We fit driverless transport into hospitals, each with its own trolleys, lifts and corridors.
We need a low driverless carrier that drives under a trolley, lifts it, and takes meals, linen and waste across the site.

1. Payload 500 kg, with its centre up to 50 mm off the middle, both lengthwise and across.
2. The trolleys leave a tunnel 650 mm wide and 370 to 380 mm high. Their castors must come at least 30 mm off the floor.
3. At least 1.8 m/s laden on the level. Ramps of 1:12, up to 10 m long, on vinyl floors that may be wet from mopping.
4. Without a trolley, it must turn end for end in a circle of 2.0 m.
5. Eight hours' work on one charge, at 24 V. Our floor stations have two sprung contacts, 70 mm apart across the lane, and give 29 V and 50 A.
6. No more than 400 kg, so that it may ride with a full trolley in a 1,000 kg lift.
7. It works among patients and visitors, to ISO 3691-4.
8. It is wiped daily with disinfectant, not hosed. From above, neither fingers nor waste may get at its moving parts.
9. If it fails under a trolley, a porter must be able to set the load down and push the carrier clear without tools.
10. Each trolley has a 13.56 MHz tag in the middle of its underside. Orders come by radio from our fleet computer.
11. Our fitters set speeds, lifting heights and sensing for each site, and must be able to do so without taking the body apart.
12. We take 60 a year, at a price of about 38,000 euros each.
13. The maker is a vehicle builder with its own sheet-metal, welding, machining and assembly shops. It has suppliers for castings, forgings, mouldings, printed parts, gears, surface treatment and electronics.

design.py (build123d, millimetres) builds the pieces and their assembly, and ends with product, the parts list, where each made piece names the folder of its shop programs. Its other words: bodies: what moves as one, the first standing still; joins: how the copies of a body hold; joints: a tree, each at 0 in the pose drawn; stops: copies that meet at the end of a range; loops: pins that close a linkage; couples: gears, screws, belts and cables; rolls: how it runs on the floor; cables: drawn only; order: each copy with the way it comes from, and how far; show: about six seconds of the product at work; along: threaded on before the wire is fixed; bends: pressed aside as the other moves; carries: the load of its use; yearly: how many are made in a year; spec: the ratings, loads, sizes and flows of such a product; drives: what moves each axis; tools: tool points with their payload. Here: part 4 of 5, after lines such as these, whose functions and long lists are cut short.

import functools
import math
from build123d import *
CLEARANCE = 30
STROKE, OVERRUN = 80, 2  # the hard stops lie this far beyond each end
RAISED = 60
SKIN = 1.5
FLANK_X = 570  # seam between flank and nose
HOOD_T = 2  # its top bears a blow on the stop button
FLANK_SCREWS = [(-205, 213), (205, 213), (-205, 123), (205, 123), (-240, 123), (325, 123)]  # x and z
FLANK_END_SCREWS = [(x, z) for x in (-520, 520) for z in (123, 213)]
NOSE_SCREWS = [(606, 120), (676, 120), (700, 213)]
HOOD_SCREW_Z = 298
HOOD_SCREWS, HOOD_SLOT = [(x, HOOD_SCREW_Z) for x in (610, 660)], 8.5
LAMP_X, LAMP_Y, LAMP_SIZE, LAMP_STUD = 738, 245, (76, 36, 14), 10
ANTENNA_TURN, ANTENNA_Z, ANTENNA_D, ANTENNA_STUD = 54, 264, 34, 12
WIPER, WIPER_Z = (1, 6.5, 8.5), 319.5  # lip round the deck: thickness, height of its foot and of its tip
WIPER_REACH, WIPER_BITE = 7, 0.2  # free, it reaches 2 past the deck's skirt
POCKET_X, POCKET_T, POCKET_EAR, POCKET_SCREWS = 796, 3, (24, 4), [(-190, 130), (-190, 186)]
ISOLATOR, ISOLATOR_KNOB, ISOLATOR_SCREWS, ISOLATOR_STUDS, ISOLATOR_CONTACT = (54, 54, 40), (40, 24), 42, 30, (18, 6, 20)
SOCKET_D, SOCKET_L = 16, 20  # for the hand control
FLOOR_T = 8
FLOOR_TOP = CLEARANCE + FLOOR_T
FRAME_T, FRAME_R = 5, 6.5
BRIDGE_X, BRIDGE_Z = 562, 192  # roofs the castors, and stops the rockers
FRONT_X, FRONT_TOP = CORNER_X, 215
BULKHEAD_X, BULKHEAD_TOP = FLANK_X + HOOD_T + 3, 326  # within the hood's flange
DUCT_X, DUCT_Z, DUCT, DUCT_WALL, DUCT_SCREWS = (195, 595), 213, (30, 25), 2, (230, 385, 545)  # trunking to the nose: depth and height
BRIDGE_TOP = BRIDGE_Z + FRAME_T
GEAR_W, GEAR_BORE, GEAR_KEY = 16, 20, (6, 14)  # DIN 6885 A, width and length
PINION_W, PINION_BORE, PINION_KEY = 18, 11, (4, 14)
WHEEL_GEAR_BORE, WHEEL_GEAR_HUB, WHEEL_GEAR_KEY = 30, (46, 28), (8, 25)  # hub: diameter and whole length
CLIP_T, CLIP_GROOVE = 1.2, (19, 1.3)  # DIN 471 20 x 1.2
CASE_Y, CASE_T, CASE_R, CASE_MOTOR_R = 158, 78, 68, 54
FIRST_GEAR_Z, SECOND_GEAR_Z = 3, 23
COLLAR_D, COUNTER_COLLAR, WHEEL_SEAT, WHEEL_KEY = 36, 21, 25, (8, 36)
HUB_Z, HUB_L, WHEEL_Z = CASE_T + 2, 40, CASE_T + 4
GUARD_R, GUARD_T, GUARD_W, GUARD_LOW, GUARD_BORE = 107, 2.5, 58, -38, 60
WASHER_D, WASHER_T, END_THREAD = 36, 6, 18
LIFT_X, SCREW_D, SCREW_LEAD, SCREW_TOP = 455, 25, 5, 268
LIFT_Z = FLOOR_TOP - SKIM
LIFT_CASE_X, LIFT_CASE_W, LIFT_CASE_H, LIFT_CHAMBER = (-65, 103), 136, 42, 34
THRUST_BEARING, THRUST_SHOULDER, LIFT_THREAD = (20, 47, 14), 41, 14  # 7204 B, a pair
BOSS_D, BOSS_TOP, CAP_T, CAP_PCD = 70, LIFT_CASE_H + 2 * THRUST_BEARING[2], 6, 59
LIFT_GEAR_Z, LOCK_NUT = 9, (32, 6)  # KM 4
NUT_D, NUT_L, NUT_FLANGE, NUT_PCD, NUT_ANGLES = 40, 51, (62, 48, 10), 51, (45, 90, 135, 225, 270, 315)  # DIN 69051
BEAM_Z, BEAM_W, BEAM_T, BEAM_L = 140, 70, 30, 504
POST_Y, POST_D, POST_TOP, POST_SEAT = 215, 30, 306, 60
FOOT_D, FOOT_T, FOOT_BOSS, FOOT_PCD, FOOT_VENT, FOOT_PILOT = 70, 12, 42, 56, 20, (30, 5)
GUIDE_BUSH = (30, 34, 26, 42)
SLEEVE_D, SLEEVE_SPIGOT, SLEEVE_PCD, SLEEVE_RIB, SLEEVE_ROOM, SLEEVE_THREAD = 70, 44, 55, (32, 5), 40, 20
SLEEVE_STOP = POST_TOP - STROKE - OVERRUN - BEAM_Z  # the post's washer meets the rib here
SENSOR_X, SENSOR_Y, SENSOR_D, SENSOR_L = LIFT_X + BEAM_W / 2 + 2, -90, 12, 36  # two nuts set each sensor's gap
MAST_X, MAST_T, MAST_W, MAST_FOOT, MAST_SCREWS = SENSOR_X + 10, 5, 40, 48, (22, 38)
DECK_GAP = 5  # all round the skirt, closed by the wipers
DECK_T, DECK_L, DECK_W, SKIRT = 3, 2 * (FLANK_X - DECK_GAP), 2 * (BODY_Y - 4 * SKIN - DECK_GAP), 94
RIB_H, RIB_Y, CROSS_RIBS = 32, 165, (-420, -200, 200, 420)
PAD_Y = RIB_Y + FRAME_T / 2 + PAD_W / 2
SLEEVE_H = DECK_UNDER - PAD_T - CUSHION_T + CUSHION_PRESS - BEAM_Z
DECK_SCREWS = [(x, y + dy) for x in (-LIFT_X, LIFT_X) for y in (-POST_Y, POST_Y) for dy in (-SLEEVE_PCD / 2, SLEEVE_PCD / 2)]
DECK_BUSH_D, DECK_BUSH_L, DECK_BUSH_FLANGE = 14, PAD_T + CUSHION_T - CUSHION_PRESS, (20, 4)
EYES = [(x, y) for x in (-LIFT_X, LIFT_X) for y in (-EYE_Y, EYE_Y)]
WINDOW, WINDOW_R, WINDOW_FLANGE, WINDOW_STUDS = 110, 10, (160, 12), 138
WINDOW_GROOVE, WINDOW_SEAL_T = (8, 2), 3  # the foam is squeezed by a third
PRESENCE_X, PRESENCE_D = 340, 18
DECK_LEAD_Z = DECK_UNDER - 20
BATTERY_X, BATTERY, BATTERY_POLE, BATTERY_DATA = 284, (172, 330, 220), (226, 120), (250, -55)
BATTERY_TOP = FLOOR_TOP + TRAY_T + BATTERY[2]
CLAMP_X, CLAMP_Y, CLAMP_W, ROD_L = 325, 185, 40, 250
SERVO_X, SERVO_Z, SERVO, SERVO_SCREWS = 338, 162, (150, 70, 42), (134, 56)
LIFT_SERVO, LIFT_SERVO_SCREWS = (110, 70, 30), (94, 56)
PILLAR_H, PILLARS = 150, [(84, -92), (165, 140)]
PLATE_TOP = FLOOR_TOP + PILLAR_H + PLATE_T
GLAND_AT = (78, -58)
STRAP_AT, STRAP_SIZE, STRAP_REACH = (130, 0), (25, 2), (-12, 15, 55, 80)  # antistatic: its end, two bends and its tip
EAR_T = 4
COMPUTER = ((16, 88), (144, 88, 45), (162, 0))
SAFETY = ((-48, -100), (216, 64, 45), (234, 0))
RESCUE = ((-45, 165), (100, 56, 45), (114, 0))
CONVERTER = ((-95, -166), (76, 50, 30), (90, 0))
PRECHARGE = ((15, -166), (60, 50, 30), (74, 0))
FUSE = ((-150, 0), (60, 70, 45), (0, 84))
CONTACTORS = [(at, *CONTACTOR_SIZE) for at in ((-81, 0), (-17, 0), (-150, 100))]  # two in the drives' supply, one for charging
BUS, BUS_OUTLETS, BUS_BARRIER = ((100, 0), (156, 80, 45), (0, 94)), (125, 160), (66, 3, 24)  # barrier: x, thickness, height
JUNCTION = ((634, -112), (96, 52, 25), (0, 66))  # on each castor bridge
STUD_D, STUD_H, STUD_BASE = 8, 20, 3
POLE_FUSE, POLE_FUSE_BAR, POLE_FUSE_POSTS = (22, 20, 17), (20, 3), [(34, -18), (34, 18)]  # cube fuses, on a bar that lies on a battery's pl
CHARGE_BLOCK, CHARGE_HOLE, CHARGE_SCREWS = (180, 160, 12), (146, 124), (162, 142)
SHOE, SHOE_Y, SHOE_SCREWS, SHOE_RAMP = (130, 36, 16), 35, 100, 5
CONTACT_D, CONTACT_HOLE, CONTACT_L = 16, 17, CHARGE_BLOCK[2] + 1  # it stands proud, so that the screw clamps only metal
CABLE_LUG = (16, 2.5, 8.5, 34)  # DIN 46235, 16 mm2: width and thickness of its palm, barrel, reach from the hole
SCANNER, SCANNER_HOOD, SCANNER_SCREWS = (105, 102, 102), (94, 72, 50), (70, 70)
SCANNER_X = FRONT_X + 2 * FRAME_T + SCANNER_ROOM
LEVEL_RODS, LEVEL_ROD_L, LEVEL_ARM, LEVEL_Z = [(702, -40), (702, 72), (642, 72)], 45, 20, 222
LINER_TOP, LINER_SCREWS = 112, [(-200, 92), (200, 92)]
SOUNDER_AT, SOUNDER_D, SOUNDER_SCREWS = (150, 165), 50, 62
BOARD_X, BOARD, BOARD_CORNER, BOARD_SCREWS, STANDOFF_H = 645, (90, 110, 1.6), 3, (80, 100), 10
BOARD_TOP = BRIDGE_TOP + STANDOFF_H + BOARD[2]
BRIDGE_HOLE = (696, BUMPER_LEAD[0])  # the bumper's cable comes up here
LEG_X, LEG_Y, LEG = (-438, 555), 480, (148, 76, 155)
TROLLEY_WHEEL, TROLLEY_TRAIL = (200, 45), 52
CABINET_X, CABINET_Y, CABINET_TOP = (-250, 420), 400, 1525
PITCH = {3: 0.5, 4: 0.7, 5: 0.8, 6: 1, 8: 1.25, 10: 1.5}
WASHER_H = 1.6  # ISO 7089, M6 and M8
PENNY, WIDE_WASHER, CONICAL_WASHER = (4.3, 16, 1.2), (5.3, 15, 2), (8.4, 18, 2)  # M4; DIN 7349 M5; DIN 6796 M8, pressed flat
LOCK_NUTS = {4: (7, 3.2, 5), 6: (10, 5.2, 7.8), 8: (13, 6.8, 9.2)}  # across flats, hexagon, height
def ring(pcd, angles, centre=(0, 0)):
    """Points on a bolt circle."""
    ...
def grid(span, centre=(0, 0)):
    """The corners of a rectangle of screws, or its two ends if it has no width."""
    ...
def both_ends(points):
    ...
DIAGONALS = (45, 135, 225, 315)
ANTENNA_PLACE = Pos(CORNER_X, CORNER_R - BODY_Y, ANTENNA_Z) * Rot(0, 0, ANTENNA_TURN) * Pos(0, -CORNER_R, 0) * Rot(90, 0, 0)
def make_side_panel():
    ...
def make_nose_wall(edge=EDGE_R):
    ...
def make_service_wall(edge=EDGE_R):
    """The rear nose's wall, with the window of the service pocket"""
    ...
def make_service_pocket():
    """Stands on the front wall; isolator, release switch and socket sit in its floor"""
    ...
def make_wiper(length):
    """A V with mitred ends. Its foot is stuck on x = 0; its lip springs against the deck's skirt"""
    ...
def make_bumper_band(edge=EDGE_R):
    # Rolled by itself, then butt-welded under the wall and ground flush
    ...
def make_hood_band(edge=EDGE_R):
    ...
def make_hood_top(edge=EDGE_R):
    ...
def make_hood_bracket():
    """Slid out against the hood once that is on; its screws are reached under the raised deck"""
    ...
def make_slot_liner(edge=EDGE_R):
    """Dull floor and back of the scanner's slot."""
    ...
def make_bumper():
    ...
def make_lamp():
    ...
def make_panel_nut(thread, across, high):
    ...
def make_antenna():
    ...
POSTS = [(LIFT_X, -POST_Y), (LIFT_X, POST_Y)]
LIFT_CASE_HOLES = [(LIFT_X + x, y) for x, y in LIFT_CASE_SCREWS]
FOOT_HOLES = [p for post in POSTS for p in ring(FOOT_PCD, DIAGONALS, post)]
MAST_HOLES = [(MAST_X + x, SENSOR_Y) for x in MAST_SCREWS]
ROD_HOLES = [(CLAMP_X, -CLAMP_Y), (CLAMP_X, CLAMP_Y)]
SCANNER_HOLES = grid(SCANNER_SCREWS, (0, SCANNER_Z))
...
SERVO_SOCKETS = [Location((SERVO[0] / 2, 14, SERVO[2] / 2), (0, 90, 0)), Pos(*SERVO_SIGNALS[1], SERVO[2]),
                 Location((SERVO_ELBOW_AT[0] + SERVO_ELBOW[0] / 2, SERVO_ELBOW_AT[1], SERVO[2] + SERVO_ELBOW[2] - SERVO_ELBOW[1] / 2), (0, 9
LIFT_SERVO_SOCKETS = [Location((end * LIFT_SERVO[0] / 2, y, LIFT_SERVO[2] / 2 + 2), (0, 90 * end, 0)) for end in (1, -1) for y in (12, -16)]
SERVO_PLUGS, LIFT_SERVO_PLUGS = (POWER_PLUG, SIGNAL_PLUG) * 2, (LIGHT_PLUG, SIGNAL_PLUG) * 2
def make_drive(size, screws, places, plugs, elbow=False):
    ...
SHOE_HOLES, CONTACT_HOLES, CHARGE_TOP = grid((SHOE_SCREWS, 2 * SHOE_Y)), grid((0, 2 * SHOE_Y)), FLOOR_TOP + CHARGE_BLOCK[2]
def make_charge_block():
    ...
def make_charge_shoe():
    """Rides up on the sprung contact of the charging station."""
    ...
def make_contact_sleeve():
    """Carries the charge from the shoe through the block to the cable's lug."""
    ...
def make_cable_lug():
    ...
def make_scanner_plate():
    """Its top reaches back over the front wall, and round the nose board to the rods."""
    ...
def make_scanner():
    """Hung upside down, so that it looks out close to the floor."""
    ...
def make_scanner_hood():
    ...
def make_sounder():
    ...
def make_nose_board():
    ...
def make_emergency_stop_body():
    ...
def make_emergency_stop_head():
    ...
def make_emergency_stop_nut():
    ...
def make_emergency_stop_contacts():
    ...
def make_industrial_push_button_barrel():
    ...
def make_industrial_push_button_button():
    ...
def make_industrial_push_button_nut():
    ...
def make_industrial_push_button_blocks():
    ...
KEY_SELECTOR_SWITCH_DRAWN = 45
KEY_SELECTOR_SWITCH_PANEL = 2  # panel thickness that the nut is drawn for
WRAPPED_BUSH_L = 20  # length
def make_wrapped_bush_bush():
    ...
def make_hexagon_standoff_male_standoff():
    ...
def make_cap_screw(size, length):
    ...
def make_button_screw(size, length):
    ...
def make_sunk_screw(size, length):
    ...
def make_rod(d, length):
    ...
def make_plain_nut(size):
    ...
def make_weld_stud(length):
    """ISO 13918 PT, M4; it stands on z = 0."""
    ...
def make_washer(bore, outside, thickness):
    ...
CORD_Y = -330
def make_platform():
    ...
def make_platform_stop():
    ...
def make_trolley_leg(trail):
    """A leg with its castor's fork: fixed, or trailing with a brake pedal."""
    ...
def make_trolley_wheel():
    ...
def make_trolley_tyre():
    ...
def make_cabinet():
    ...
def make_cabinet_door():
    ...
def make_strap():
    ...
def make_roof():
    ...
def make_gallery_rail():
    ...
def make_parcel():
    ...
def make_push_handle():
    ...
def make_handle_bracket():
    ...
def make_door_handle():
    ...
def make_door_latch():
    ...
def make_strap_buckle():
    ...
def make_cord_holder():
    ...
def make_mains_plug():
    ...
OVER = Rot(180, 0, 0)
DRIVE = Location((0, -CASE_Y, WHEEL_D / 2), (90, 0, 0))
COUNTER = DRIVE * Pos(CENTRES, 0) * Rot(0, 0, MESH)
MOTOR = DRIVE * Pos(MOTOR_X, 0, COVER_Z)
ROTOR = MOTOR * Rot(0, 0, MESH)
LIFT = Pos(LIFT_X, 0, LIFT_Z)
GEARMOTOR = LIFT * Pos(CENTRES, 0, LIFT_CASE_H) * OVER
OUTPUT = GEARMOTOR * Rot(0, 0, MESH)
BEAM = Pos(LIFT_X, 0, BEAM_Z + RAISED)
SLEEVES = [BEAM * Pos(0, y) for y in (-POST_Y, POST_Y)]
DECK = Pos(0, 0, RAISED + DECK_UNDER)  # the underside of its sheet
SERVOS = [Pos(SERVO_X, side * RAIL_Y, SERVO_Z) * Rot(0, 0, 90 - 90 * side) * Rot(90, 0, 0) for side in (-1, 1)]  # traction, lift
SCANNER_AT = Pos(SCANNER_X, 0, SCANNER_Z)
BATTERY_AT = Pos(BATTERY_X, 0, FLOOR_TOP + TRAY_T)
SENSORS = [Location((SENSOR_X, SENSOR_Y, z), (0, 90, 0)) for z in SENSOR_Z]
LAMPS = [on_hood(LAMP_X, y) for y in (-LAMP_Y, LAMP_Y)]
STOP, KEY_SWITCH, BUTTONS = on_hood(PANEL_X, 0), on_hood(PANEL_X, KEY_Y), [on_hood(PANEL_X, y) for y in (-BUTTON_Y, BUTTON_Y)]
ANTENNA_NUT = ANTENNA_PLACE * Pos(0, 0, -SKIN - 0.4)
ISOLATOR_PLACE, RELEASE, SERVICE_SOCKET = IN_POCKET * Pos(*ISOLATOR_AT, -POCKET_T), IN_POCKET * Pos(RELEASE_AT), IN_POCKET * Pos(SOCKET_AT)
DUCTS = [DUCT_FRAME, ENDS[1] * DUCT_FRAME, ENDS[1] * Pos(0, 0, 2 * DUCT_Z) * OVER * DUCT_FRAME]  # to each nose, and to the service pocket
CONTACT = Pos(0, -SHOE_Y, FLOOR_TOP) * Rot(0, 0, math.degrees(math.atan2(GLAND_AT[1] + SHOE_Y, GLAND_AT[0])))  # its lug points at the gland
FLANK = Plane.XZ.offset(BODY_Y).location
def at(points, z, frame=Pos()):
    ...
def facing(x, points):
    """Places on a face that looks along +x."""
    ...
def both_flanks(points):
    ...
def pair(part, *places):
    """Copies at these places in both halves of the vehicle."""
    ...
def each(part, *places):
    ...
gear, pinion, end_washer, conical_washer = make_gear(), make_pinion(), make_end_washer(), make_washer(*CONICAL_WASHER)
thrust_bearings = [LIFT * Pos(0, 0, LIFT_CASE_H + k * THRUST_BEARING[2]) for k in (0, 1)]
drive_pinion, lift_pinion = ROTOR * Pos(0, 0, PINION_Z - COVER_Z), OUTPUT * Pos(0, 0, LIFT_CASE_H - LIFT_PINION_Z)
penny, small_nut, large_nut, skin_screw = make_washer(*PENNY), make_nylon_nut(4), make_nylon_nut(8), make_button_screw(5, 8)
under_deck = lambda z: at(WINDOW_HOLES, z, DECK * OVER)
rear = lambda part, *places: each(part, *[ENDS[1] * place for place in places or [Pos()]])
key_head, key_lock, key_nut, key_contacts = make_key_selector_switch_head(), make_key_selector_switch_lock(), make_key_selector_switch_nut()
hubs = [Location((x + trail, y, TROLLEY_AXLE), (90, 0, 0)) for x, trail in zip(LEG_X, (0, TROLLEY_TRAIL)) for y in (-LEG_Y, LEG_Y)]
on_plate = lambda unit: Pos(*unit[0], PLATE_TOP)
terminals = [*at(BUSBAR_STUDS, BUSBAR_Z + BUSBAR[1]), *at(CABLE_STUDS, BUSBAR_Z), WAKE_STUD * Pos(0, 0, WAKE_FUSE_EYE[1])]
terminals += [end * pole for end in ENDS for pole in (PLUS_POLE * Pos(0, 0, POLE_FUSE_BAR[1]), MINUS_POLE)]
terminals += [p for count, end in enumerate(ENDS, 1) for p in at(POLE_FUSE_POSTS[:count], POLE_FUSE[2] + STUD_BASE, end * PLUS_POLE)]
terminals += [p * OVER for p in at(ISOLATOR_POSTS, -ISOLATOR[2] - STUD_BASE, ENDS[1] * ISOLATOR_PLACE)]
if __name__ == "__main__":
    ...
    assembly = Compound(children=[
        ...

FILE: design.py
        *pair(make_wheel_gear(), DRIVE * Pos(0, 0, SECOND_GEAR_Z)),  # Wheel gear
        *pair(make_key(WHEEL_GEAR_KEY), DRIVE * key_place(WHEEL_GEAR_BORE, WHEEL_GEAR_KEY, WHEEL_GEAR_KEY_Z)),  # Wheel gear key
        *pair(gear, COUNTER * Pos(0, 0, FIRST_GEAR_Z), LIFT * Pos(0, 0, LIFT_GEAR_Z)),  # Gear
        *pair(make_key(GEAR_KEY), *[p * key_place(GEAR_BORE, GEAR_KEY, z + GEAR_W / 2) for p, z in ((COUNTER, FIRST_GEAR_Z), (LIFT, LIFT_GEAR_Z))]),  # Gear key
        *pair(make_circlip(), COUNTER * Pos(0, 0, FIRST_GEAR_Z - CLIP_T)),  # Circlip
        *pair(pinion, drive_pinion, lift_pinion),  # Pinion
        *pair(make_key(PINION_KEY), *[p * key_place(PINION_BORE, PINION_KEY, PINION_W / 2) for p in (drive_pinion, lift_pinion)]),  # Pinion key
        *pair(penny, *[p * Pos(0, 0, PINION_W) for p in (drive_pinion, lift_pinion)]),  # Pinion washer
        *pair(make_cap_screw(4, 10), *[p * Pos(0, 0, PINION_W + PENNY[2]) for p in (drive_pinion, lift_pinion)]),  # Pinion screw
        *pair(make_motor_stator(), MOTOR),  # Drive motor stator
        *pair(make_motor_rotor(), ROTOR),  # Drive motor rotor
        *pair(make_brake_body(), MOTOR),  # Drive brake
        *pair(make_brake_disc(), MOTOR),  # Drive brake disc
        *pair(make_encoder(), MOTOR),  # Drive encoder
        *pair(make_cap_screw(5, 20), *[p * OVER for p in at(MOTOR_HOLES, COVER_Z - 10, DRIVE)]),  # Motor screw
        *pair(make_wheel_centre(), DRIVE),  # Drive wheel
        *pair(make_wheel_tyre(), DRIVE),  # Drive tyre
        *pair(make_key(WHEEL_KEY), DRIVE * key_place(WHEEL_SEAT, WHEEL_KEY, WHEEL_KEY_Z)),  # Wheel key
        *pair(end_washer, DRIVE * Pos(0, 0, HUB_Z + HUB_L), *at(POSTS, POST_TOP)),  # End washer
        *pair(make_cap_screw(8, 20), DRIVE * Pos(0, 0, HUB_Z + HUB_L + WASHER_T), *at(POSTS, POST_TOP + WASHER_T)),  # End screw
        *pair(make_wheel_guard(), DRIVE * Pos(0, 0, CASE_T)),  # Wheel guard
        *pair(make_button_screw(5, 12), *at(GUARD_HOLES, CASE_T + GUARD_T, DRIVE)),  # Guard screw

        *pair(make_lift_case(), LIFT),  # Lift case
        *pair(make_bearing_ring(THRUST_BEARING, True), *thrust_bearings),  # Thrust bearing outer
        *pair(make_bearing_ring(THRUST_BEARING, False), *thrust_bearings),  # Thrust bearing inner
        *pair(make_bearing_cap(), LIFT * Pos(0, 0, BOSS_TOP)),  # Bearing cap
        *pair(make_cap_screw(5, 16), *at(ring(CAP_PCD, DIAGONALS), BOSS_TOP + CAP_T, LIFT)),  # Cap screw
        *pair(make_ball_screw(), LIFT),  # Ball screw
        *pair(make_ball_nut(), BEAM),  # Ball nut
        *pair(make_gear_spacer(), LIFT * Pos(0, 0, LIFT_GEAR_Z + GEAR_W)),  # Gear spacer
        *pair(make_lock_nut(), LIFT * Pos(0, 0, LIFT_GEAR_Z)),  # Spindle nut
        *pair(make_lift_gearbox(), GEARMOTOR),  # Lift gearbox
        *pair(make_lift_motor(), GEARMOTOR),  # Lift motor
        *pair(make_lift_output(), OUTPUT),  # Lift motor shaft
        *pair(make_cap_screw(5, 20), *at(LIFT_MOTOR_HOLES, LIFT_CASE_H + 10, LIFT)),  # Gearmotor screw
        *pair(make_cap_screw(8, 50), *at(LIFT_CASE_HOLES, LIFT_Z + LIFT_CASE_H)),  # Lift case screw
        *pair(make_post_foot(), *at(POSTS, LIFT_Z)),  # Post foot
        *pair(make_guide_post(), *at(POSTS, POST_Z)),  # Guide post
        *pair(make_cap_screw(6, 20), *at(FOOT_HOLES, LIFT_Z + FOOT_T)),  # Foot screw
        *pair(make_lift_beam(), BEAM),  # Lift beam
        *pair(make_guide_sleeve(), *SLEEVES),  # Guide sleeve
        *pair(make_bush(GUIDE_BUSH), *[p * OVER for p in SLEEVES]),  # Lower guide bush
        *pair(make_wrapped_bush_bush(), *[p * Pos(0, 0, SLEEVE_STOP - SLEEVE_RIB[1] - WRAPPED_BUSH_L) for p in SLEEVES]),  # Upper guide bush
        *pair(make_cap_screw(6, 45), *[p * OVER for p in at(SLEEVE_HOLES, 0, BEAM)]),  # Sleeve screw
        *pair(make_cap_screw(6, 20), *[p * OVER for p in at(ring(NUT_PCD, NUT_ANGLES), -NUT_FLANGE[2], BEAM)]),  # Nut screw
        *pair(make_sensor_mast()),  # Sensor mast
        *pair(make_cap_screw(6, 12), *at(MAST_HOLES, FLOOR_TOP + MAST_T)),  # Mast screw
        *pair(make_limit_sensor(), *SENSORS),  # Limit sensor
        *pair(make_panel_nut(SENSOR_D, 17, 4), *[p * Pos(0, 0, MAST_X - SENSOR_X + dz) for p in SENSORS for dz in (0, MAST_T + 4)]),  # Sensor nut

        DECK * Pos(0, 0, DECK_T) * make_deck(),  # Deck-1
        *pair(make_long_rib(), DECK * Pos(0, RIB_Y)),  # Long rib
        *each(make_cross_rib(), *[DECK * Pos(x, 0) for x in CROSS_RIBS]),  # Cross rib
        *pair(make_deck_pad(), DECK * Pos(-LIFT_X, PAD_Y), DECK * Pos(LIFT_X, PAD_Y)),  # Deck pad
        *pair(make_deck_cushion(), *[p * Pos(0, 0, SLEEVE_H) for p in SLEEVES]),  # Deck cushion
        *each(make_deck_bush(), *at(DECK_SCREWS, 0, DECK)),  # Deck bush
        *each(make_sunk_screw(8, 35), *at(DECK_SCREWS, DECK_BUSH_FLANGE[1], DECK)),  # Deck screw
        *each(make_button_screw(8, 10), *at(EYES, 0, DECK)),  # Blanking screw
        *pair(make_load_strip(), DECK * Pos(0, 0, DECK_T)),  # Load strip
        *pair(make_gland(12), Location((CROSS_RIBS[2] - FRAME_T / 2, 0, RAISED + DECK_LEAD_Z), (0, -90, 0))),  # Rib gland
        DECK * make_reader_window(),  # Reader window-1
        DECK * Pos(0, 0, -WINDOW_GROOVE[1]) * make_window_seal(),  # Window seal-1
        *each(make_weld_stud(20), *under_deck(0)),  # Window stud
        *each(penny, *under_deck(WINDOW_FLANGE[1])),  # Window washer
        *each(small_nut, *under_deck(WINDOW_FLANGE[1] + PENNY[2])),  # Window nut
        Pos(0, 0, RAISED + READER_Z) * make_tag_reader(),  # Tag reader-1
        *each(make_cap_screw(4, 12), *[p * OVER for p in at(READER_HOLES, RAISED + READER_Z - EAR_T)]),  # Reader screw
        *pair(make_presence_sensor(), DECK * Pos(PRESENCE_X, 0, DECK_T)),  # Presence sensor
        *pair(make_panel_nut(PRESENCE_D, 24, 4), DECK * Pos(PRESENCE_X, 0)),  # Presence nut

        *pair(make_battery(), BATTERY_AT),  # Battery
        PLUS_POLE * make_pole_fuse(POLE_FUSE_POSTS[:1]),  # Link fuse-1
        *rear(make_pole_fuse(POLE_FUSE_POSTS), PLUS_POLE),  # Main fuse
        *pair(make_battery_clamp(), Pos(CLAMP_X, 0, BATTERY_TOP)),  # Battery clamp
        *pair(make_rod(8, ROD_L), *at(ROD_HOLES, CLEARANCE + ROD_L)),  # Tie rod
        *pair(large_nut, *at(ROD_HOLES, BATTERY_TOP + FRAME_T)),  # Tie nut
        *pair(make_drive(SERVO, SERVO_SCREWS, SERVO_SOCKETS, SERVO_PLUGS, elbow=True), SERVOS[0]),  # Servo drive
        *pair(make_drive(LIFT_SERVO, LIFT_SERVO_SCREWS, LIFT_SERVO_SOCKETS, LIFT_SERVO_PLUGS), SERVOS[1]),  # Lift servo drive
        *pair(make_cap_screw(4, 8), *[p for servo, screws in zip(SERVOS, (SERVO_SCREWS, LIFT_SERVO_SCREWS)) for p in at(grid(screws), EAR_T, servo)]),  # Servo screw
        Pos(0, 0, FLOOR_TOP) * make_charge_block(),  # Charge block-1
        *pair(make_charge_shoe(), Pos(0, -SHOE_Y, FLOOR_TOP)),  # Charge shoe
        *each(make_washer(8.4, 16, WASHER_H), *at(SHOE_HOLES, CHARGE_TOP)),  # Shoe washer
        *each(make_cap_screw(8, 25), *at(SHOE_HOLES, CHARGE_TOP + WASHER_H)),  # Shoe screw
        *pair(make_contact_sleeve(), CONTACT),  # Contact sleeve
        *pair(make_cable_lug(), CONTACT * Pos(0, 0, CONTACT_L)),  # Cable lug
        *pair(conical_washer, CONTACT * Pos(0, 0, CONTACT_L + CABLE_LUG[1])),  # Lug washer
        *pair(make_cap_screw(8, 30), CONTACT * Pos(0, 0, CONTACT_L + CABLE_LUG[1] + CONICAL_WASHER[2])),  # Lug screw
        *each(make_washer(6.4, 12, WASHER_H), *at(grid(CHARGE_SCREWS), CHARGE_TOP)),  # Charge block washer
        *each(make_cap_screw(6, 20), *at(grid(CHARGE_SCREWS), CHARGE_TOP + WASHER_H)),  # Charge block screw
        *pair(make_pillar(), *at(PILLARS, FLOOR_TOP)),  # Pillar
        Pos(0, 0, PLATE_TOP) * make_equipment_plate(),  # Equipment plate-1
        *pair(make_cap_screw(6, 16), *at(PILLARS, PLATE_TOP)),  # Plate screw
        *pair(make_gland(16), Pos(*GLAND_AT, PLATE_TOP)),  # Plate gland
        on_plate(COMPUTER) * make_unit(COMPUTER, COMPUTER_PLUGS, fins=14),  # Vehicle computer-1
        on_plate(SAFETY) * make_unit(SAFETY, SAFETY_PLUGS),  # Safety controller-1
        on_plate(RESCUE) * make_unit(RESCUE, latched=RESCUE_PLUGS),  # Rescue unit-1
        on_plate(CONVERTER) * make_unit(CONVERTER, latched=CONVERTER_PLUGS),  # Converter-1
        on_plate(PRECHARGE) * make_unit(PRECHARGE, latched=PRECHARGE_PLUGS),  # Precharge unit-1
        on_plate(BUS) * make_distribution_block(),  # Distribution block-1
        on_plate(FUSE) * make_unit(FUSE, latched=FUSE_PLUGS, posts=FUSE_STUDS),  # Fuse box-1
        *each(make_unit(CONTACTORS[0], latched=[side_plug(CONTACTORS[0])], posts=studs(CONTACTORS[0])), *map(on_plate, CONTACTORS)),  # Contactor
        *each(make_cap_screw(4, 10), *at(EQUIPMENT_HOLES, PLATE_TOP + EAR_T)),  # Equipment screw
        *each(make_busbar(), *at(BUSBARS, BUSBAR_Z)),  # Busbar
        WAKE_STUD * make_wake_fuse(),  # Wake fuse-1
        *each(conical_washer, *terminals),  # Terminal washer
        *each(make_plain_nut(STUD_D), *[p * Pos(0, 0, CONICAL_WASHER[2]) for p in terminals]),  # Terminal nut
        *each(make_duct(), *DUCTS),  # Cable duct
        *each(make_duct_lid(), *DUCTS),  # Duct lid
        *each(make_button_screw(4, 6), *[p for duct in DUCTS for p in at([(x, 0) for x in DUCT_SCREWS], DUCT_WALL, duct)]),  # Duct screw
        *pair(make_gland(12), Pos(*BRIDGE_HOLE, BRIDGE_TOP)),  # Bridge gland
        Pos(*STRAP_AT) * make_earth_strap(),  # Antistatic strap-1
        Pos(*STRAP_AT, CLEARANCE - STRAP_SIZE[1]) * OVER * make_washer(6.4, 12, WASHER_H),  # Strap washer-1
        Pos(*STRAP_AT, CLEARANCE - STRAP_SIZE[1] - WASHER_H) * OVER * make_cap_screw(6, 12),  # Strap screw-1

        *pair(make_scanner_plate()),  # Scanner plate
        *pair(make_scanner(), SCANNER_AT),  # Scanner
        *pair(make_scanner_hood(), SCANNER_AT),  # Scanner optics
        *pair(make_sunk_screw(5, 12), *[p * OVER for p in facing(SCANNER_X - FRAME_T, SCANNER_HOLES)]),  # Scanner screw
        *pair(make_rod(6, LEVEL_ROD_L), *at(LEVEL_RODS, BRIDGE_Z + LEVEL_ROD_L)),  # Levelling rod
        *pair(make_plain_nut(6), *[p for z in (BRIDGE_TOP, LEVEL_Z - LOCK_NUTS[6][1], LEVEL_Z + FRAME_T) for p in at(LEVEL_RODS, z)]),  # Levelling nut
        *pair(make_slot_liner()),  # Slot liner
        *pair(skin_screw, *facing(FRONT_X + FRAME_T + SKIN, LINER_SCREWS)),  # Liner screw
        *pair(make_sounder(), *facing(FRONT_X + FRAME_T, [SOUNDER_AT])),  # Sounder
        *pair(make_cap_screw(4, 8), *facing(FRONT_X + FRAME_T + EAR_T, SOUNDER_HOLES)),  # Sounder screw
        *pair(make_hexagon_standoff_male_standoff(), *at(BOARD_HOLES, BRIDGE_TOP)),  # Board standoff
        *pair(make_nose_board(), Pos(BOARD_X, 0, BRIDGE_TOP + STANDOFF_H)),  # Nose board
        *pair(make_cap_screw(3, 6), *at(BOARD_HOLES, BOARD_TOP)),  # Board screw
        *pair(make_unit(JUNCTION, JUNCTION_PLUGS), Pos(*JUNCTION[0], BRIDGE_TOP)),  # Safety junction
        *pair(make_cap_screw(4, 8), *at(JUNCTION_HOLES, BRIDGE_TOP + EAR_T)),  # Junction screw
        *rear(make_service_pocket()),  # Service pocket
        *rear(make_cap_screw(5, 10), *facing(FRONT_X + FRAME_T + POCKET_EAR[1], POCKET_SCREWS)),  # Pocket screw
        *rear(make_isolator(), ISOLATOR_PLACE),  # Isolator
        *rear(make_isolator_knob(), ISOLATOR_PLACE),  # Isolator knob
        *rear(make_button_screw(4, 10), *at(ISOLATOR_HOLES, POCKET_T, ISOLATOR_PLACE)),  # Isolator screw
        *rear(key_head, RELEASE),  # Release switch
        *rear(key_lock, RELEASE * Rot(0, 0, -KEY_SELECTOR_SWITCH_DRAWN)),  # Release switch lock
        *rear(key_nut, RELEASE * Pos(0, 0, KEY_SELECTOR_SWITCH_PANEL - POCKET_T)),  # Release switch nut
        *rear(key_contacts, RELEASE),  # Release switch contacts
        *rear(make_service_socket(), SERVICE_SOCKET),  # Service socket
        *rear(make_panel_nut(SOCKET_D, 19, 4), SERVICE_SOCKET * Pos(0, 0, -POCKET_T)),  # Socket nut
        Pos() * make_nose_wall(),  # Nose wall-1
        *rear(make_service_wall()),  # Service wall
        *pair(make_bumper_band()),  # Bumper band
        *pair(skin_screw, *both_flanks(NOSE_SCREWS)),  # Nose screw
        *pair(make_bumper()),  # Bumper
        *pair(make_hood_band()),  # Hood band
        *pair(make_hood_top()),  # Hood top
        *pair(make_hood_bracket(), Pos(), Pos(0, 0, 2 * HOOD_SCREW_Z) * OVER),  # Hood bracket
        *pair(make_washer(*WIDE_WASHER), *[p * OVER for p in facing(BULKHEAD_X, BULKHEAD_SLOTS)]),  # Bracket washer
        *pair(make_button_screw(5, 12), *[p * OVER for p in facing(BULKHEAD_X - WIDE_WASHER[2], BULKHEAD_SLOTS)]),  # Bracket screw
        *pair(skin_screw, *both_flanks(HOOD_SCREWS)),  # Hood screw
        *pair(make_lamp(), *LAMPS),  # Amber lamp
        *pair(make_panel_nut(LAMP_STUD, 14, 4), *[p * Pos(0, 0, -HOOD_T) for p in LAMPS]),  # Lamp nut
        *pair(make_emergency_stop_body(), STOP),  # Emergency stop
        *pair(make_emergency_stop_head(), STOP),  # Emergency stop head
        *pair(make_emergency_stop_nut(), STOP),  # Emergency stop nut
        *pair(make_emergency_stop_contacts(), STOP),  # Emergency stop contacts
        *pair(make_industrial_push_button_barrel(), *BUTTONS),  # Start button
        *pair(make_industrial_push_button_button(), *BUTTONS),  # Start button cap
        *pair(make_industrial_push_button_nut(), *BUTTONS),  # Start button nut
        *pair(make_industrial_push_button_blocks(), *BUTTONS),  # Start button contacts
        *pair(key_head, KEY_SWITCH),  # Key switch
        *pair(key_lock, KEY_SWITCH),  # Key switch lock
        *pair(key_nut, KEY_SWITCH),  # Key switch nut
        *pair(key_contacts, KEY_SWITCH),  # Key switch contacts
        *pair(make_antenna(), ANTENNA_PLACE),  # Antenna
        *pair(make_panel_nut(ANTENNA_STUD, 15, 3), ANTENNA_NUT),  # Antenna nut
        *pair(make_side_panel()),  # Side panel
        *pair(skin_screw, *at(FLANK_SCREWS + FLANK_END_SCREWS, 0, FLANK)),  # Flank screw
        *pair(make_wiper(DECK_L + 2 * DECK_GAP), Pos(0, -DECK_W / 2 - DECK_GAP, WIPER_Z) * Rot(0, 0, -90)),  # Side wiper
        *pair(make_wiper(DECK_W + 2 * DECK_GAP), Pos(FLANK_X, 0, WIPER_Z)),  # End wiper

        Pos() * make_platform(),  # Trolley platform-1
        Pos() * make_platform_stop(),  # Trolley stop-1
        *each(make_trolley_leg(0), *at(grid((0, 2 * LEG_Y), (LEG_X[0], 0)), 0)),  # Trolley fixed leg
        *each(make_trolley_leg(TROLLEY_TRAIL), *at(grid((0, 2 * LEG_Y), (LEG_X[1], 0)), 0)),  # Trolley swivel leg
        *each(make_trolley_wheel(), *hubs),  # Trolley wheel
        *each(make_trolley_tyre(), *hubs),  # Trolley tyre
        Pos() * make_cabinet(),  # Trolley cabinet-1
        Pos() * make_cabinet_door(),  # Trolley door-1
        Pos() * make_door_handle(),  # Trolley door handle-1
        Pos() * make_door_latch(),  # Trolley latch-1
        Pos() * make_strap(),  # Trolley strap-1
        Pos() * make_strap_buckle(),  # Trolley buckle-1
        Pos() * make_cord_holder(),  # Trolley cord-1

        Pos(-392, CORD_Y, 1260) * make_mains_plug(),  # Trolley plug-1
        Pos() * make_roof(),  # Trolley roof-1
        Pos() * make_gallery_rail(),  # Trolley rail-1
        Pos() * make_parcel(),  # Trolley parcel-1
        *each(make_push_handle(), Pos(0, 50 - CABINET_Y), Pos(0, CABINET_Y - 50)),  # Trolley handle
        *each(make_handle_bracket(), Pos(0, 50 - CABINET_Y), Pos(0, CABINET_Y - 50)),  # Trolley bracket
    ])


# ================================================================ the product
def half(k, name, count=1, *which):
    """Names of the copies in half k of a piece that each half has count of; which picks some of them."""
    return [f"{name}-{k * count + i + 1}" for i in which or range(count)]


def every(name, count):
    return [f"{name}-{i + 1}" for i in range(count)]


def turned(k, v):
    """A point or direction of the first half, in half k."""
    x, y, z = v
    return [round(c, 3) for c in ((-x, -y, z) if k else (x, y, z))]


def made(folder, material, finish, **more):
    return {"folder": folder, "material": material, "finish": finish, **more}


def bought(name, material, finish, grams, *threads):
    return {"bought": name, "material": material, "finish": finish, "grams": grams, **({"threads": list(threads)} if threads else {})}


def thread(male, d, pitch, start, end):
    return {"male": male, "d": d, "pitch": pitch, "from": list(start), "to": list(end)}


def standard(name, finish="stainless steel"):
    return {"bought": name, "finish": finish}


def nut(d, pitch, across, high):
    grams = round((0.866 * across**2 - math.pi * d**2 / 4) * high * 0.0085, 1)
    return bought(f"hex lock nut M{d}x{pitch}, {across} across flats, {high} high", "brass", "nickel", grams, thread(False, d, pitch, (0, 0, 0), (0, 0, -high)))


def load(finish, grams):
    return {"bought": "meal trolley on its adapter platform", "prop": True, "material": "stainless steel 304", "finish": finish, "grams": grams}


STAINLESS, ALUMINIUM, BRUSHED = "stainless steel 304", "aluminium 6061-T6", "brushed stainless steel"
CASTOR = "heavy swivel castor, top plate 100 x 85, 125 x 40 crowned polyurethane on cast iron, 350 kg"
DRIVE_MOTOR = "brushless servo motor 24 V 750 W, 2.4 N m, 7.2 N m peak, 3200 rpm, IP65, with 4 N m spring brake and two-channel safety encoder"
DRIVE_WHEEL = "drive wheel 200 x 50, polyurethane on cast iron, bore 25 with keyway, 800 kg"
GEARMOTOR_NAME = "brushless geared servo motor 24 V 150 W, 4:1, 1.8 N m, 750 rpm, with 0.8 N m spring brake and two-channel encoder"
BALL_SCREW = "ball screw and nut with wipers 25 x 5, thread 160 long, 16.9 kN"
THRUST = "angular contact ball bearing 7204 B 2RS, 20 x 47 x 14"
SCANNER_NAME = "safety laser scanner 24 V 8 W, 270 degrees, 5 m protective field, with inputs that switch its fields"
STOP_NAME = "emergency stop button 22 mm, 40 mm head, twist release, 2 NC"
BUTTON_NAME = "industrial push button 22 mm, momentary, raised, 2 NO"
KEY_NAME = "panel key switch 22 mm, 2 positions, maintained, 2 NO"
RELEASE_NAME = "panel key switch 22 mm, 3 positions, spring return to the centre from both sides, 2 NO for each side"
ISOLATOR_NAME = "battery isolator switch 48 V 200 A for a panel, with a knob, two M8 studs and an auxiliary contact of 16 A"
WHEEL_BEARING_NAME = "deep groove ball bearing 6206 2RS, 30 x 62 x 16"
DUCT_NAME = "cable trunking 25 x 30 with snap-on lid, cut to 400 and drilled"
BARREL_THREAD, RING_THREAD = thread(True, 22, 1.5, (0, 0, -1), (0, 0, -13)), thread(False, 22, 1.5, (0, 0, -2), (0, 0, -7))
PINION_THREAD = lambda shoulder: thread(False, 4, 0.7, (0, 0, shoulder + PINION_W - 0.5), (0, 0, shoulder + PINION_W - 11.5))
STUD_THREAD = lambda x, y, z, way=1: thread(True, STUD_D, PITCH[STUD_D], (x, y, z + way * STUD_BASE), (x, y, z + way * STUD_H))
STUD_THREADS = lambda unit, posts: [STUD_THREAD(x - unit[0][0], y - unit[0][1], unit[1][2]) for x, y, _ in posts]

pieces = {
    "Floor plate": made("floor_plate", STAINLESS, "stainless steel", threads=[thread(False, 8, PITCH[8], (*p, CLEARANCE), (*p, FLOOR_TOP)) for p in both_ends(ROD_HOLES)]),
    "Side rail": made("side_rail", STAINLESS, "stainless steel"),
    "Front wall": made("front_wall", STAINLESS, "stainless steel"),
    "Castor bridge": made("castor_bridge", STAINLESS, "stainless steel", threads=[thread(False, 6, PITCH[6], (*p, BRIDGE_Z), (*p, BRIDGE_TOP)) for p in LEVEL_RODS]),
    "Bulkhead": made("bulkhead", STAINLESS, "stainless steel"),
    "Cross member": made("cross_member", STAINLESS, "stainless steel"),
    "Battery tray": made("battery_tray", STAINLESS, "stainless steel"),
    "Gear case": made("gear_case", ALUMINIUM, "aluminium"),
    "Case gasket": made("case_gasket", "card", "green"),
    "Case cover": made("case_cover", ALUMINIUM, "aluminium"),
    "Wheel shaft": made("wheel_shaft", "alloy steel 42CrMo4", "bright steel"),
    "Countershaft": made("countershaft", "case-hardening steel 16MnCr5", "grey steel"),
    "Gear": made("gear", "case-hardening steel 16MnCr5", "grey steel"),
    "Pinion": made("pinion", "case-hardening steel 16MnCr5", "grey steel"),
    "End washer": made("end_washer", STAINLESS, "stainless steel"),
    "Pivot pin": made("pivot_pin", "hardened shaft steel", "bright steel"),
    "Pivot block": made("pivot_block", ALUMINIUM, "aluminium"),
    "Drive rocker": made("drive_rocker", STAINLESS, "stainless steel"),
    "Idler rocker": made("idler_rocker", STAINLESS, "stainless steel"),
    "Lift case": made("lift_case", ALUMINIUM, "aluminium"),
    "Bearing cap": made("bearing_cap", STAINLESS, "stainless steel"),
    "Gear spacer": made("gear_spacer", "steel C45", "bright steel"),
    "Post foot": made("post_foot", ALUMINIUM, "aluminium"),
    "Guide post": made("guide_post", "hardened shaft steel", "bright steel"),
    "Lift beam": made("lift_beam", "structural steel S355", "zinc steel"),
    "Guide sleeve": made("guide_sleeve", ALUMINIUM, "aluminium"),
    "Sensor mast": made("sensor_mast", STAINLESS, "stainless steel"),
    "Deck": made("deck", STAINLESS, BRUSHED),
    "Long rib": made("long_rib", STAINLESS, "stainless steel"),
    "Cross rib": made("cross_rib", STAINLESS, "stainless steel"),
    "Deck pad": made("deck_pad", STAINLESS, "stainless steel"),
    "Load strip": made("load_strip", "rubber EPDM", "black rubber"),
    "Reader window": made("reader_window", "acetal (POM)", "black plastic"),
    "Window seal": made("window_seal", "foam", "black foam"),
    "Battery clamp": made("battery_clamp", STAINLESS, "stainless steel"),
    "Charge block": made("charge_block", "phenolic laminate", "brown plastic"),
    "Charge shoe": made("charge_shoe", "brass C360", "brass"),
    "Equipment plate": made("equipment_plate", "aluminium 5052-H32", "aluminium"),
    "Scanner plate": made("scanner_plate", STAINLESS, "stainless steel"),
    "Slot liner": made("slot_liner", STAINLESS, "#2b3038 paint"),
    "Nose board": made("nose_board", "FR4", "green"),
    "Nose wall": made("nose_wall", STAINLESS, BRUSHED),
    "Bumper band": made("bumper_band", STAINLESS, BRUSHED),
    "Hood band": made("hood_band", STAINLESS, BRUSHED),
    "Hood top": made("hood_top", STAINLESS, BRUSHED),
    "Side panel": made("side_panel", STAINLESS, BRUSHED),
    "Service wall": made("service_wall", STAINLESS, BRUSHED),
    "Service pocket": made("service_pocket", "PA12", "black plastic"),
    "Splash wall": made("splash_wall", STAINLESS, "stainless steel"),
    "Rocker boss": made("rocker_boss", STAINLESS, "stainless steel"),
    "Castor seat": made("castor_seat", STAINLESS, "stainless steel"),
    "Rocker spacer": made("rocker_spacer", STAINLESS, "stainless steel"),
    "Rocker link": made("rocker_link", ALUMINIUM, "aluminium"),
    "Wheel gear": made("wheel_gear", "case-hardening steel 16MnCr5", "grey steel"),
    "Wheel guard": made("wheel_guard", "PA12", "black plastic"),
    "Contact sleeve": made("contact_sleeve", "brass C360", "brass"),
    "Busbar": made("busbar", "copper", "tin-plated copper"),
    "Nose rib": made("nose_rib", STAINLESS, "stainless steel"),
    "Corner rib": made("corner_rib", STAINLESS, "stainless steel"),
    "Hood bracket": made("hood_bracket", STAINLESS, "stainless steel"),
    "Link pin": made("link_pin", "hardened shaft steel", "bright steel"),
    "Deck cushion": made("deck_cushion", "rubber EPDM", "black rubber"),
    "Deck bush": made("deck_bush", STAINLESS, "stainless steel"),

    "Castor plate": bought(CASTOR, "zinc steel", "zinc steel", 420),
    "Castor fork": bought(CASTOR, "zinc steel", "zinc steel", 620),
    "Castor wheel": bought(CASTOR, "polyurethane on cast iron", "#7a4636 plastic", 1700),
    "Drive motor stator": bought(DRIVE_MOTOR, "aluminium", "black paint", 2700),
    "Drive motor rotor": bought(DRIVE_MOTOR, "steel", "bright steel", 1100, PINION_THREAD(PINION_Z - COVER_Z)),
    "Drive brake": bought(DRIVE_MOTOR, "steel", "zinc steel", 950),
    "Drive brake disc": bought(DRIVE_MOTOR, "steel", "blackened steel", 55),
    "Drive encoder": bought(DRIVE_MOTOR, "aluminium", "grey plastic", 110),
    "Drive wheel": bought(DRIVE_WHEEL, "cast iron", "dark grey paint", 4500),
    "Drive tyre": bought(DRIVE_WHEEL, "polyurethane", "#7a4636 plastic", 540),
    "Shaft seal": bought("rotary shaft seal 30 x 47 x 7, type A, nbr", "rubber", "black rubber", 15),
    "Wheel bearing outer": bought(WHEEL_BEARING_NAME, "bearing steel", "bright steel", 140),
    "Wheel bearing inner": bought(WHEEL_BEARING_NAME, "bearing steel", "bright steel", 60),
    "Gear bearing outer": standard("BEARING 6203", "bright steel"),
    "Gear bearing inner": standard("BEARING 6203", "bright steel"),
    "Thrust bearing outer": bought(THRUST, "bearing steel", "bright steel", 78),
    "Thrust bearing inner": bought(THRUST, "bearing steel", "bright steel", 32),
    "Gear key": bought("parallel key DIN6885 A 6 x 6 x 14, steel C45", "steel C45", "bright steel", 3.6),
    "Wheel key": bought("parallel key DIN6885 A 8 x 7 x 36, steel C45", "steel C45", "bright steel", 15),
    "Wheel gear key": bought("parallel key DIN6885 A 8 x 7 x 25, steel C45", "steel C45", "bright steel", 10),
    "Pinion key": bought("parallel key DIN6885 A 4 x 4 x 14, steel C45", "steel C45", "bright steel", 1.7),
    "Circlip": {**bought("shaft circlip DIN 471 20 x 1.2, groove 19 x 1.3", "spring steel", "blackened spring steel", 1.3), "flexible": True},
    **{f"{name} washer": bought("large or penny washer M4, 16 x 1.2, zinc steel", "mild steel", "zinc steel", 1.8) for name in ("Pinion", "Window")},
    **{f"{name} washer": bought("conical spring washer DIN 6796 M8, 18 x 2", "spring steel", "zinc steel", 3.1) for name in ("Lug", "Terminal")},
    "Cable lug": bought("compression cable lug DIN 46235, 16 mm2, M8", "copper", "tin-plated copper", 12),
    "Bracket washer": bought("heavy washer DIN 7349 M5, 15 x 2, stainless A2", STAINLESS, "stainless steel", 2.4),
    "Window stud": bought("weld stud M4 x 20, ISO 13918 PT, stainless A2-50", STAINLESS, "stainless steel", 1.7, thread(True, 4, 0.7, (0, 0, 2), (0, 0, 20))),
    "Pivot bush": bought("flanged composite bush 20 x 23 x 16.5, flange 30", "steel strip with bronze and PTFE lining", "tin-plated steel", 16),
    "Lower guide bush": bought("flanged composite bush 30 x 34 x 26, flange 42", "steel strip with bronze and PTFE lining", "tin-plated steel", 48),
    "Upper guide bush": bought("wrapped composite bush 30 x 34 x 20", "steel strip with bronze and PTFE lining", "tin-plated steel", 31),
    "Ball screw": bought(BALL_SCREW, "bearing steel", "bright steel", 760, thread(True, GEAR_BORE, 1, (0, 0, LIFT_GEAR_Z - LOCK_NUT[1] - 1), (0, 0, LIFT_GEAR_Z + 1))),
    "Ball nut": bought(BALL_SCREW, "bearing steel", "grey steel", 370),
    "Spindle nut": bought("bearing lock nut KM 4, M20 x 1, self-locking", "steel", "bright steel", 20, thread(False, GEAR_BORE, 1, (0, 0, 0), (0, 0, -LOCK_NUT[1]))),
    "Lift gearbox": bought(GEARMOTOR_NAME, "steel", "grey steel", 750),
    "Lift motor": bought(GEARMOTOR_NAME, "aluminium", "black paint", 1650),
    "Lift motor shaft": bought(GEARMOTOR_NAME, "steel", "bright steel", 250, PINION_THREAD(LIFT_CASE_H - LIFT_PINION_Z)),
    "Limit sensor": bought("inductive proximity sensor M12 x 1, 24 V, 4 mm range", "brass", "nickel", 25, thread(True, SENSOR_D, 1, (0, 0, 0), (0, 0, SENSOR_L - 4))),
    "Sensor nut": nut(SENSOR_D, 1, 17, 4),
    "Tag reader": bought("RFID reader 13.56 MHz 24 V 3 W, CAN, with two sensor inputs", "PBT", "blue plastic", 220),
    "Presence sensor": bought("inductive proximity sensor M18 x 1, flanged, 24 V, 8 mm range", "brass", "black plastic", 45, thread(True, PRESENCE_D, 1, (0, 0, -1), (0, 0, -18))),
    "Presence nut": nut(PRESENCE_D, 1, 24, 4),
    "Battery": bought("LiFePO4 battery 12.8 V 170 Ah, 150 A, for series use; its management balances, protects, and reports charge and temperature over CAN; steel case", "steel", "dark blue paint", 22500,
                      *[STUD_THREAD(BATTERY_POLE[0] - BATTERY_X, side * BATTERY_POLE[1], BATTERY[2]) for side in (-1, 1)]),
    "Servo drive": bought("servo drive 24 V, 50 A, 120 A peak, DC link 3.3 mF, IP67, CAN, safe torque off", "aluminium", "black anodised aluminium", 1000),
    "Lift servo drive": bought("servo drive 24 V, 15 A, DC link 1.1 mF, IP67, CAN, safe torque off, with a dynamic brake relay that shorts the motor unless the drive is enabled", "aluminium", "black anodised aluminium", 420),
    **{f"{name} fuse": bought(f"battery terminal fuse holder M8 with {fuses}, 58 V, breaking 5 kA at 32 V", "PA6", "black plastic", 70 * count, *[STUD_THREAD(*p, POLE_FUSE[2]) for p in POLE_FUSE_POSTS[:count]])
       for name, fuses, count in (("Link", "a cube fuse of 125 A", 1), ("Main", "cube fuses of 100 A and 60 A", 2))},
    "Wake fuse": bought("blade fuse holder with an M8 eye, and a fuse of 10 A 32 V", "PA6", "black plastic", 15),
    "Precharge unit": bought("precharge unit 24 V: two force-guided relays in series with a resistor of 10 ohm 50 W", "aluminium", "aluminium", 180),
    "Vehicle computer": bought("fanless vehicle computer 24 V 20 W with CAN, Ethernet and WLAN", "aluminium", "dark grey paint", 900),
    "Safety controller": bought("safety controller 24 V 5 W, IP67, two channels, with safe speed and position for four encoders, four brake outputs of 2 A, contactor monitoring and 8k2 inputs for safety edges", "PC", "yellow plastic", 800),
    "Safety junction": bought("passive junction box, seven ports and a trunk, IP67", "PA6", "yellow plastic", 200),
    "Rescue unit": bought("buffer module 24 V 2.5 Ah LiFePO4 with its own charger, a wake input, a buffered output of 5 A, and an output limited to 10 A on two enabling contacts", "aluminium", "grey paint", 650),
    "Converter": bought("isolated DC/DC converter 18-36 V to 24 V 200 W, with two fused inputs on diodes", "aluminium", "aluminium", 260),
    "Distribution block": bought("fused two-pole distribution block 48 V 150 A, with two leads of 60 A, two of 20 A and four taps of 15 A", "PA6", "grey plastic", 800, *STUD_THREADS(BUS, BUS_STUDS)),
    "Fuse box": bought("feed-through fuse box 150 A 32 V, with blade fuses of 15 A and 5 A", "PA6", "black plastic", 200, *STUD_THREADS(FUSE, FUSE_STUDS)),
    "Isolator": bought(ISOLATOR_NAME, "PA6", "black plastic", 200, *[thread(False, 4, 0.7, (*p, 0), (*p, -10)) for p in ISOLATOR_HOLES], *[STUD_THREAD(*p, -ISOLATOR[2], -1) for p in ISOLATOR_POSTS]),
    "Isolator knob": bought(ISOLATOR_NAME, "PA6", "red plastic", 20),
    "Service socket": bought("round panel socket M16, 8 poles, with cap, IP67", "brass", "nickel", 30, thread(True, SOCKET_D, 1, (0, 0, -0.5), (0, 0, -12))),
    "Socket nut": nut(SOCKET_D, 1, 19, 4),
    "Contactor": bought("DC contactor 48 V 150 A, coil 24 V 3 W with suppressor, and a mirror contact", "PA6", "black plastic", 330, *STUD_THREADS(CONTACTORS[0], studs(CONTACTORS[0]))),
    **{f"{name} gland": standard(f"GLAND M{size}", "grey plastic") for name, size in (("Plate", 16), ("Rib", 12), ("Bridge", 12))},
    "Cable duct": bought(DUCT_NAME, "PVC", "grey plastic", 83),
    "Duct lid": bought(DUCT_NAME, "PVC", "grey plastic", 35),
    **{f"{name} wiper": {**bought(f"self-adhesive V lip seal, {WIPER_REACH} wide when free, for gaps of 3 to 6.5, slip-coated EPDM, mitred to {length}", "rubber", "black rubber", grams), "flexible": True} for name, length, grams in (("Side", 1140, 18), ("End", 602, 10))},
    "Antistatic strap": bought("antistatic strap 25 x 2, conductive rubber", "rubber", "black rubber", 7),
    "Pillar": bought("male-female hexagon standoff M6 x 150 + 8, 13 across flats, steel", "steel", "zinc steel", 170, thread(True, 6, 1, (0, 0, 0), (0, 0, -FLOOR_T)), thread(False, 6, 1, (0, 0, PILLAR_H), (0, 0, PILLAR_H - 12))),
    "Board standoff": bought("male-female hexagon standoff M3 x 10 + 6, 5.5 across flats, brass", "brass", "brass", 2.2, thread(True, 3, 0.5, (0, 0, -0.75), (0, 0, -6)), thread(False, 3, 0.5, (0, 0, STANDOFF_H), (0, 0, STANDOFF_H - 6))),
    "Scanner": bought(SCANNER_NAME, "aluminium", "yellow paint", 1050, *[thread(False, 5, 0.8, (0, y, z), (9, y, z)) for y, z in grid(SCANNER_SCREWS)]),
    "Scanner optics": bought(SCANNER_NAME, "PC", "black plastic", 150),
    "Sounder": bought("voice sounder 24 V 3 W", "ABS", "black plastic", 60),
    "Bumper": bought("self-adhesive safety edge 24 x 10, its contact strip ended by 8k2", "rubber", "#23272e rubber", 130),
    "Amber lamp": bought("LED marker lamp, amber, 24 V 2 W, M10 stud", "PC", "#ffa030 plastic", 35, thread(True, LAMP_STUD, 1, (0, 0, -0.5), (0, 0, -14))),
    "Lamp nut": nut(LAMP_STUD, 1, 14, 4),
    **{name + part: bought(sold, "PA6", finish, grams, *threads) for name, sold, blocks in (("Emergency stop", STOP_NAME, 28), ("Start button", BUTTON_NAME, 28), ("Key switch", KEY_NAME, 29), ("Release switch", RELEASE_NAME, 29))
       for part, finish, grams, *threads in (("", "black plastic", 13, BARREL_THREAD), (" nut", "grey plastic", 3, RING_THREAD), (" contacts", "grey plastic", blocks))},
    "Emergency stop head": bought(STOP_NAME, "PA6", "#a8141e plastic", 14),
    "Start button cap": bought(BUTTON_NAME, "PC", "#6fd6a0 plastic", 4),
    "Key switch lock": bought(KEY_NAME, "zinc", "blackened steel", 24),
    "Release switch lock": bought(RELEASE_NAME, "zinc", "blackened steel", 24),
    "Antenna": bought("WLAN puck antenna 2.4 and 5 GHz, M12 stud", "ABS", "black plastic", 25, thread(True, ANTENNA_STUD, 1, (0, 0, -0.5), (0, 0, -14))),
    "Antenna nut": nut(ANTENNA_STUD, 1, 15, 3),
    **{name: standard("ISO2338 " + size, "bright steel") for name, size in (("Dowel", "5x30"), ("Rocker dowel", "8x50"))},
    "Set screw": standard("ISO4026 M6x10"),
    "Tie rod": standard("ROD M8x250"),
    "Levelling rod": standard("ROD M6x45"),
    "Levelling nut": standard("ISO4032 M6"),
    "Terminal nut": standard("ISO4032 M8"),
    **{f"{name} nut": standard(f"ISO10511 M{size}") for name, size in (("Tie", 8), ("Window", 4))},
    "Shoe washer": standard("ISO7089 M8"),
    "Charge block washer": standard("ISO7089 M6"),
    "Strap washer": standard("ISO7089 M6"),
    "Flank screw": standard("ISO7380 M5x8", "blackened steel"),
    **{name: standard("ISO7380 M5x8") for name in ("Nose screw", "Hood screw", "Liner screw")},
    **{f"{name} screw": standard("ISO7380 " + size) for name, size in {"Bracket": "M5x12", "Blanking": "M8x10", "Guard": "M5x12", "Duct": "M4x6", "Isolator": "M4x10"}.items()},
    **{name: standard("ISO10642 " + size) for name, size in (("Block screw", "M8x25"), ("Deck screw", "M8x35"), ("Scanner screw", "M5x12"))},
    **{f"{name} screw": standard("ISO4762 " + size) for name, size in {
        "Castor": "M8x16", "Cover": "M5x30", "Pinion": "M4x10", "Motor": "M5x20", "End": "M8x20", "Rocker": "M10x60", "Strap": "M6x12", "Lug": "M8x30", "Junction": "M4x8", "Pocket": "M5x10",
        "Cap": "M5x16", "Gearmotor": "M5x20", "Lift case": "M8x50", "Foot": "M6x20", "Sleeve": "M6x45", "Nut": "M6x20", "Mast": "M6x12", "Reader": "M4x12",
        "Servo": "M4x8", "Shoe": "M8x25", "Charge block": "M6x20", "Plate": "M6x16", "Equipment": "M4x10", "Sounder": "M4x8", "Board": "M3x6"}.items()},

    "Trolley platform": load("#6f6b63 paint", 32000),
    "Trolley stop": load("black plastic", 100),
    "Trolley fixed leg": load(BRUSHED, 2500),
    "Trolley swivel leg": load(BRUSHED, 2800),
    "Trolley wheel": load("black plastic", 600),
    "Trolley tyre": load("grey rubber", 500),
    "Trolley cabinet": load(BRUSHED, 85000),
    "Trolley door": load("stainless steel", 14000),
    "Trolley door handle": load("white plastic", 100),
    "Trolley latch": load("black plastic", 60),
    "Trolley strap": load("#d9814a plastic", 150),
    "Trolley buckle": load("zinc steel", 500),
    "Trolley cord": load("black rubber", 200),
    "Trolley plug": load("#a01c30 plastic", 200),
    "Trolley roof": load("#d9702e plastic", 5000),
    "Trolley rail": load("stainless steel", 400),
    "Trolley parcel": load("#a9bbd6 plastic", 3000),
    "Trolley handle": load("stainless steel", 400),
    "Trolley bracket": load("black plastic", 100),
}
TROLLEY_COPIES = {"fixed leg": 2, "swivel leg": 2, "wheel": 4, "tyre": 4, "handle": 2, "bracket": 2}
trolley = [copy for name in pieces if name.startswith("Trolley") for copy in every(name, TROLLEY_COPIES.get(name[8:], 1))]

X, Y, Z = (1, 0, 0), (0, 1, 0), (0, 0, 1)
BACK, OUT, BELOW = (-1, 0, 0), (0, -1, 0), (0, 0, -1)  # OUT: away from the middle, on the first half's drive side
SIDE, END, ROCKER_NAMES = ("right", "left"), ("front", "rear"), ("Drive rocker", "Idler rocker")
NOSE_WALLS = ("Nose wall-1", "Service wall-1")

bodies = {"chassis": ["Floor plate-1"]}
bodies["deck"] = [copy for name, count in {
    "Deck": 1, "Long rib": 2, "Cross rib": 4, "Deck pad": 4, "Deck cushion": 4, "Deck bush": 8, "Deck screw": 8, "Load strip": 2, "Reader window": 1, "Window seal": 1, "Window stud": 4, "Window washer": 4, "Window nut": 4, "Blanking screw": 4, "Tag reader": 1, "Reader screw": 4,
    "Presence sensor": 2, "Presence nut": 2, "Rib gland": 2, "Lift beam": 2, "Guide sleeve": 4, "Lower guide bush": 4, "Upper guide bush": 4, "Sleeve screw": 16, "Nut screw": 12, "Ball nut": 2}.items() for copy in every(name, count)]
bodies["deck"] += trolley
LIFT_RANGE = [-RAISED - OVERRUN, STROKE - RAISED + OVERRUN]
joints = [{"name": "lift", "type": "slide", "on": "chassis", "moves": "deck", "at": [LIFT_X, POST_Y, BEAM_Z + RAISED], "axis": Z, "range": LIFT_RANGE}]
stops = [{"joint": "lift", "at": LIFT_RANGE[0], "between": ["Lower guide bush-1", "Post foot-1"]}, {"joint": "lift", "at": LIFT_RANGE[1], "between": ["Guide sleeve-1", "End washer-2"]}]
joins = [[copy, "Deck-1", "weld"] for copy in every("Long rib", 2) + every("Cross rib", 4)]  # TIG, stitched
joins += [[copy, "Deck-1", "weld"] for copy in every("Deck pad", 4)]  # TIG, and tight round the wells of the screws
joins += [[copy, f"Long rib-{k + 1}", "weld"] for k in (0, 1) for copy in every("Cross rib", 4) + half(k, "Deck pad", 2)]
joins += [["Deck-1", copy, "weld"] for copy in every("Window stud", 4)]  # capacitor discharge, so that no hole passes the seal
joins += [join for strip in every("Load strip", 2) for join in ([strip, "Deck-1", "glue"], ["Trolley platform-1", strip, "rests"])]
couples, drives, loops, wheels = [], [], [], []


def hinge(name, on, k, place, axis, **more):
    joints.append({"name": name, "type": "hinge", "on": on, "moves": name, "at": turned(k, place), "axis": turned(k, axis), **more})
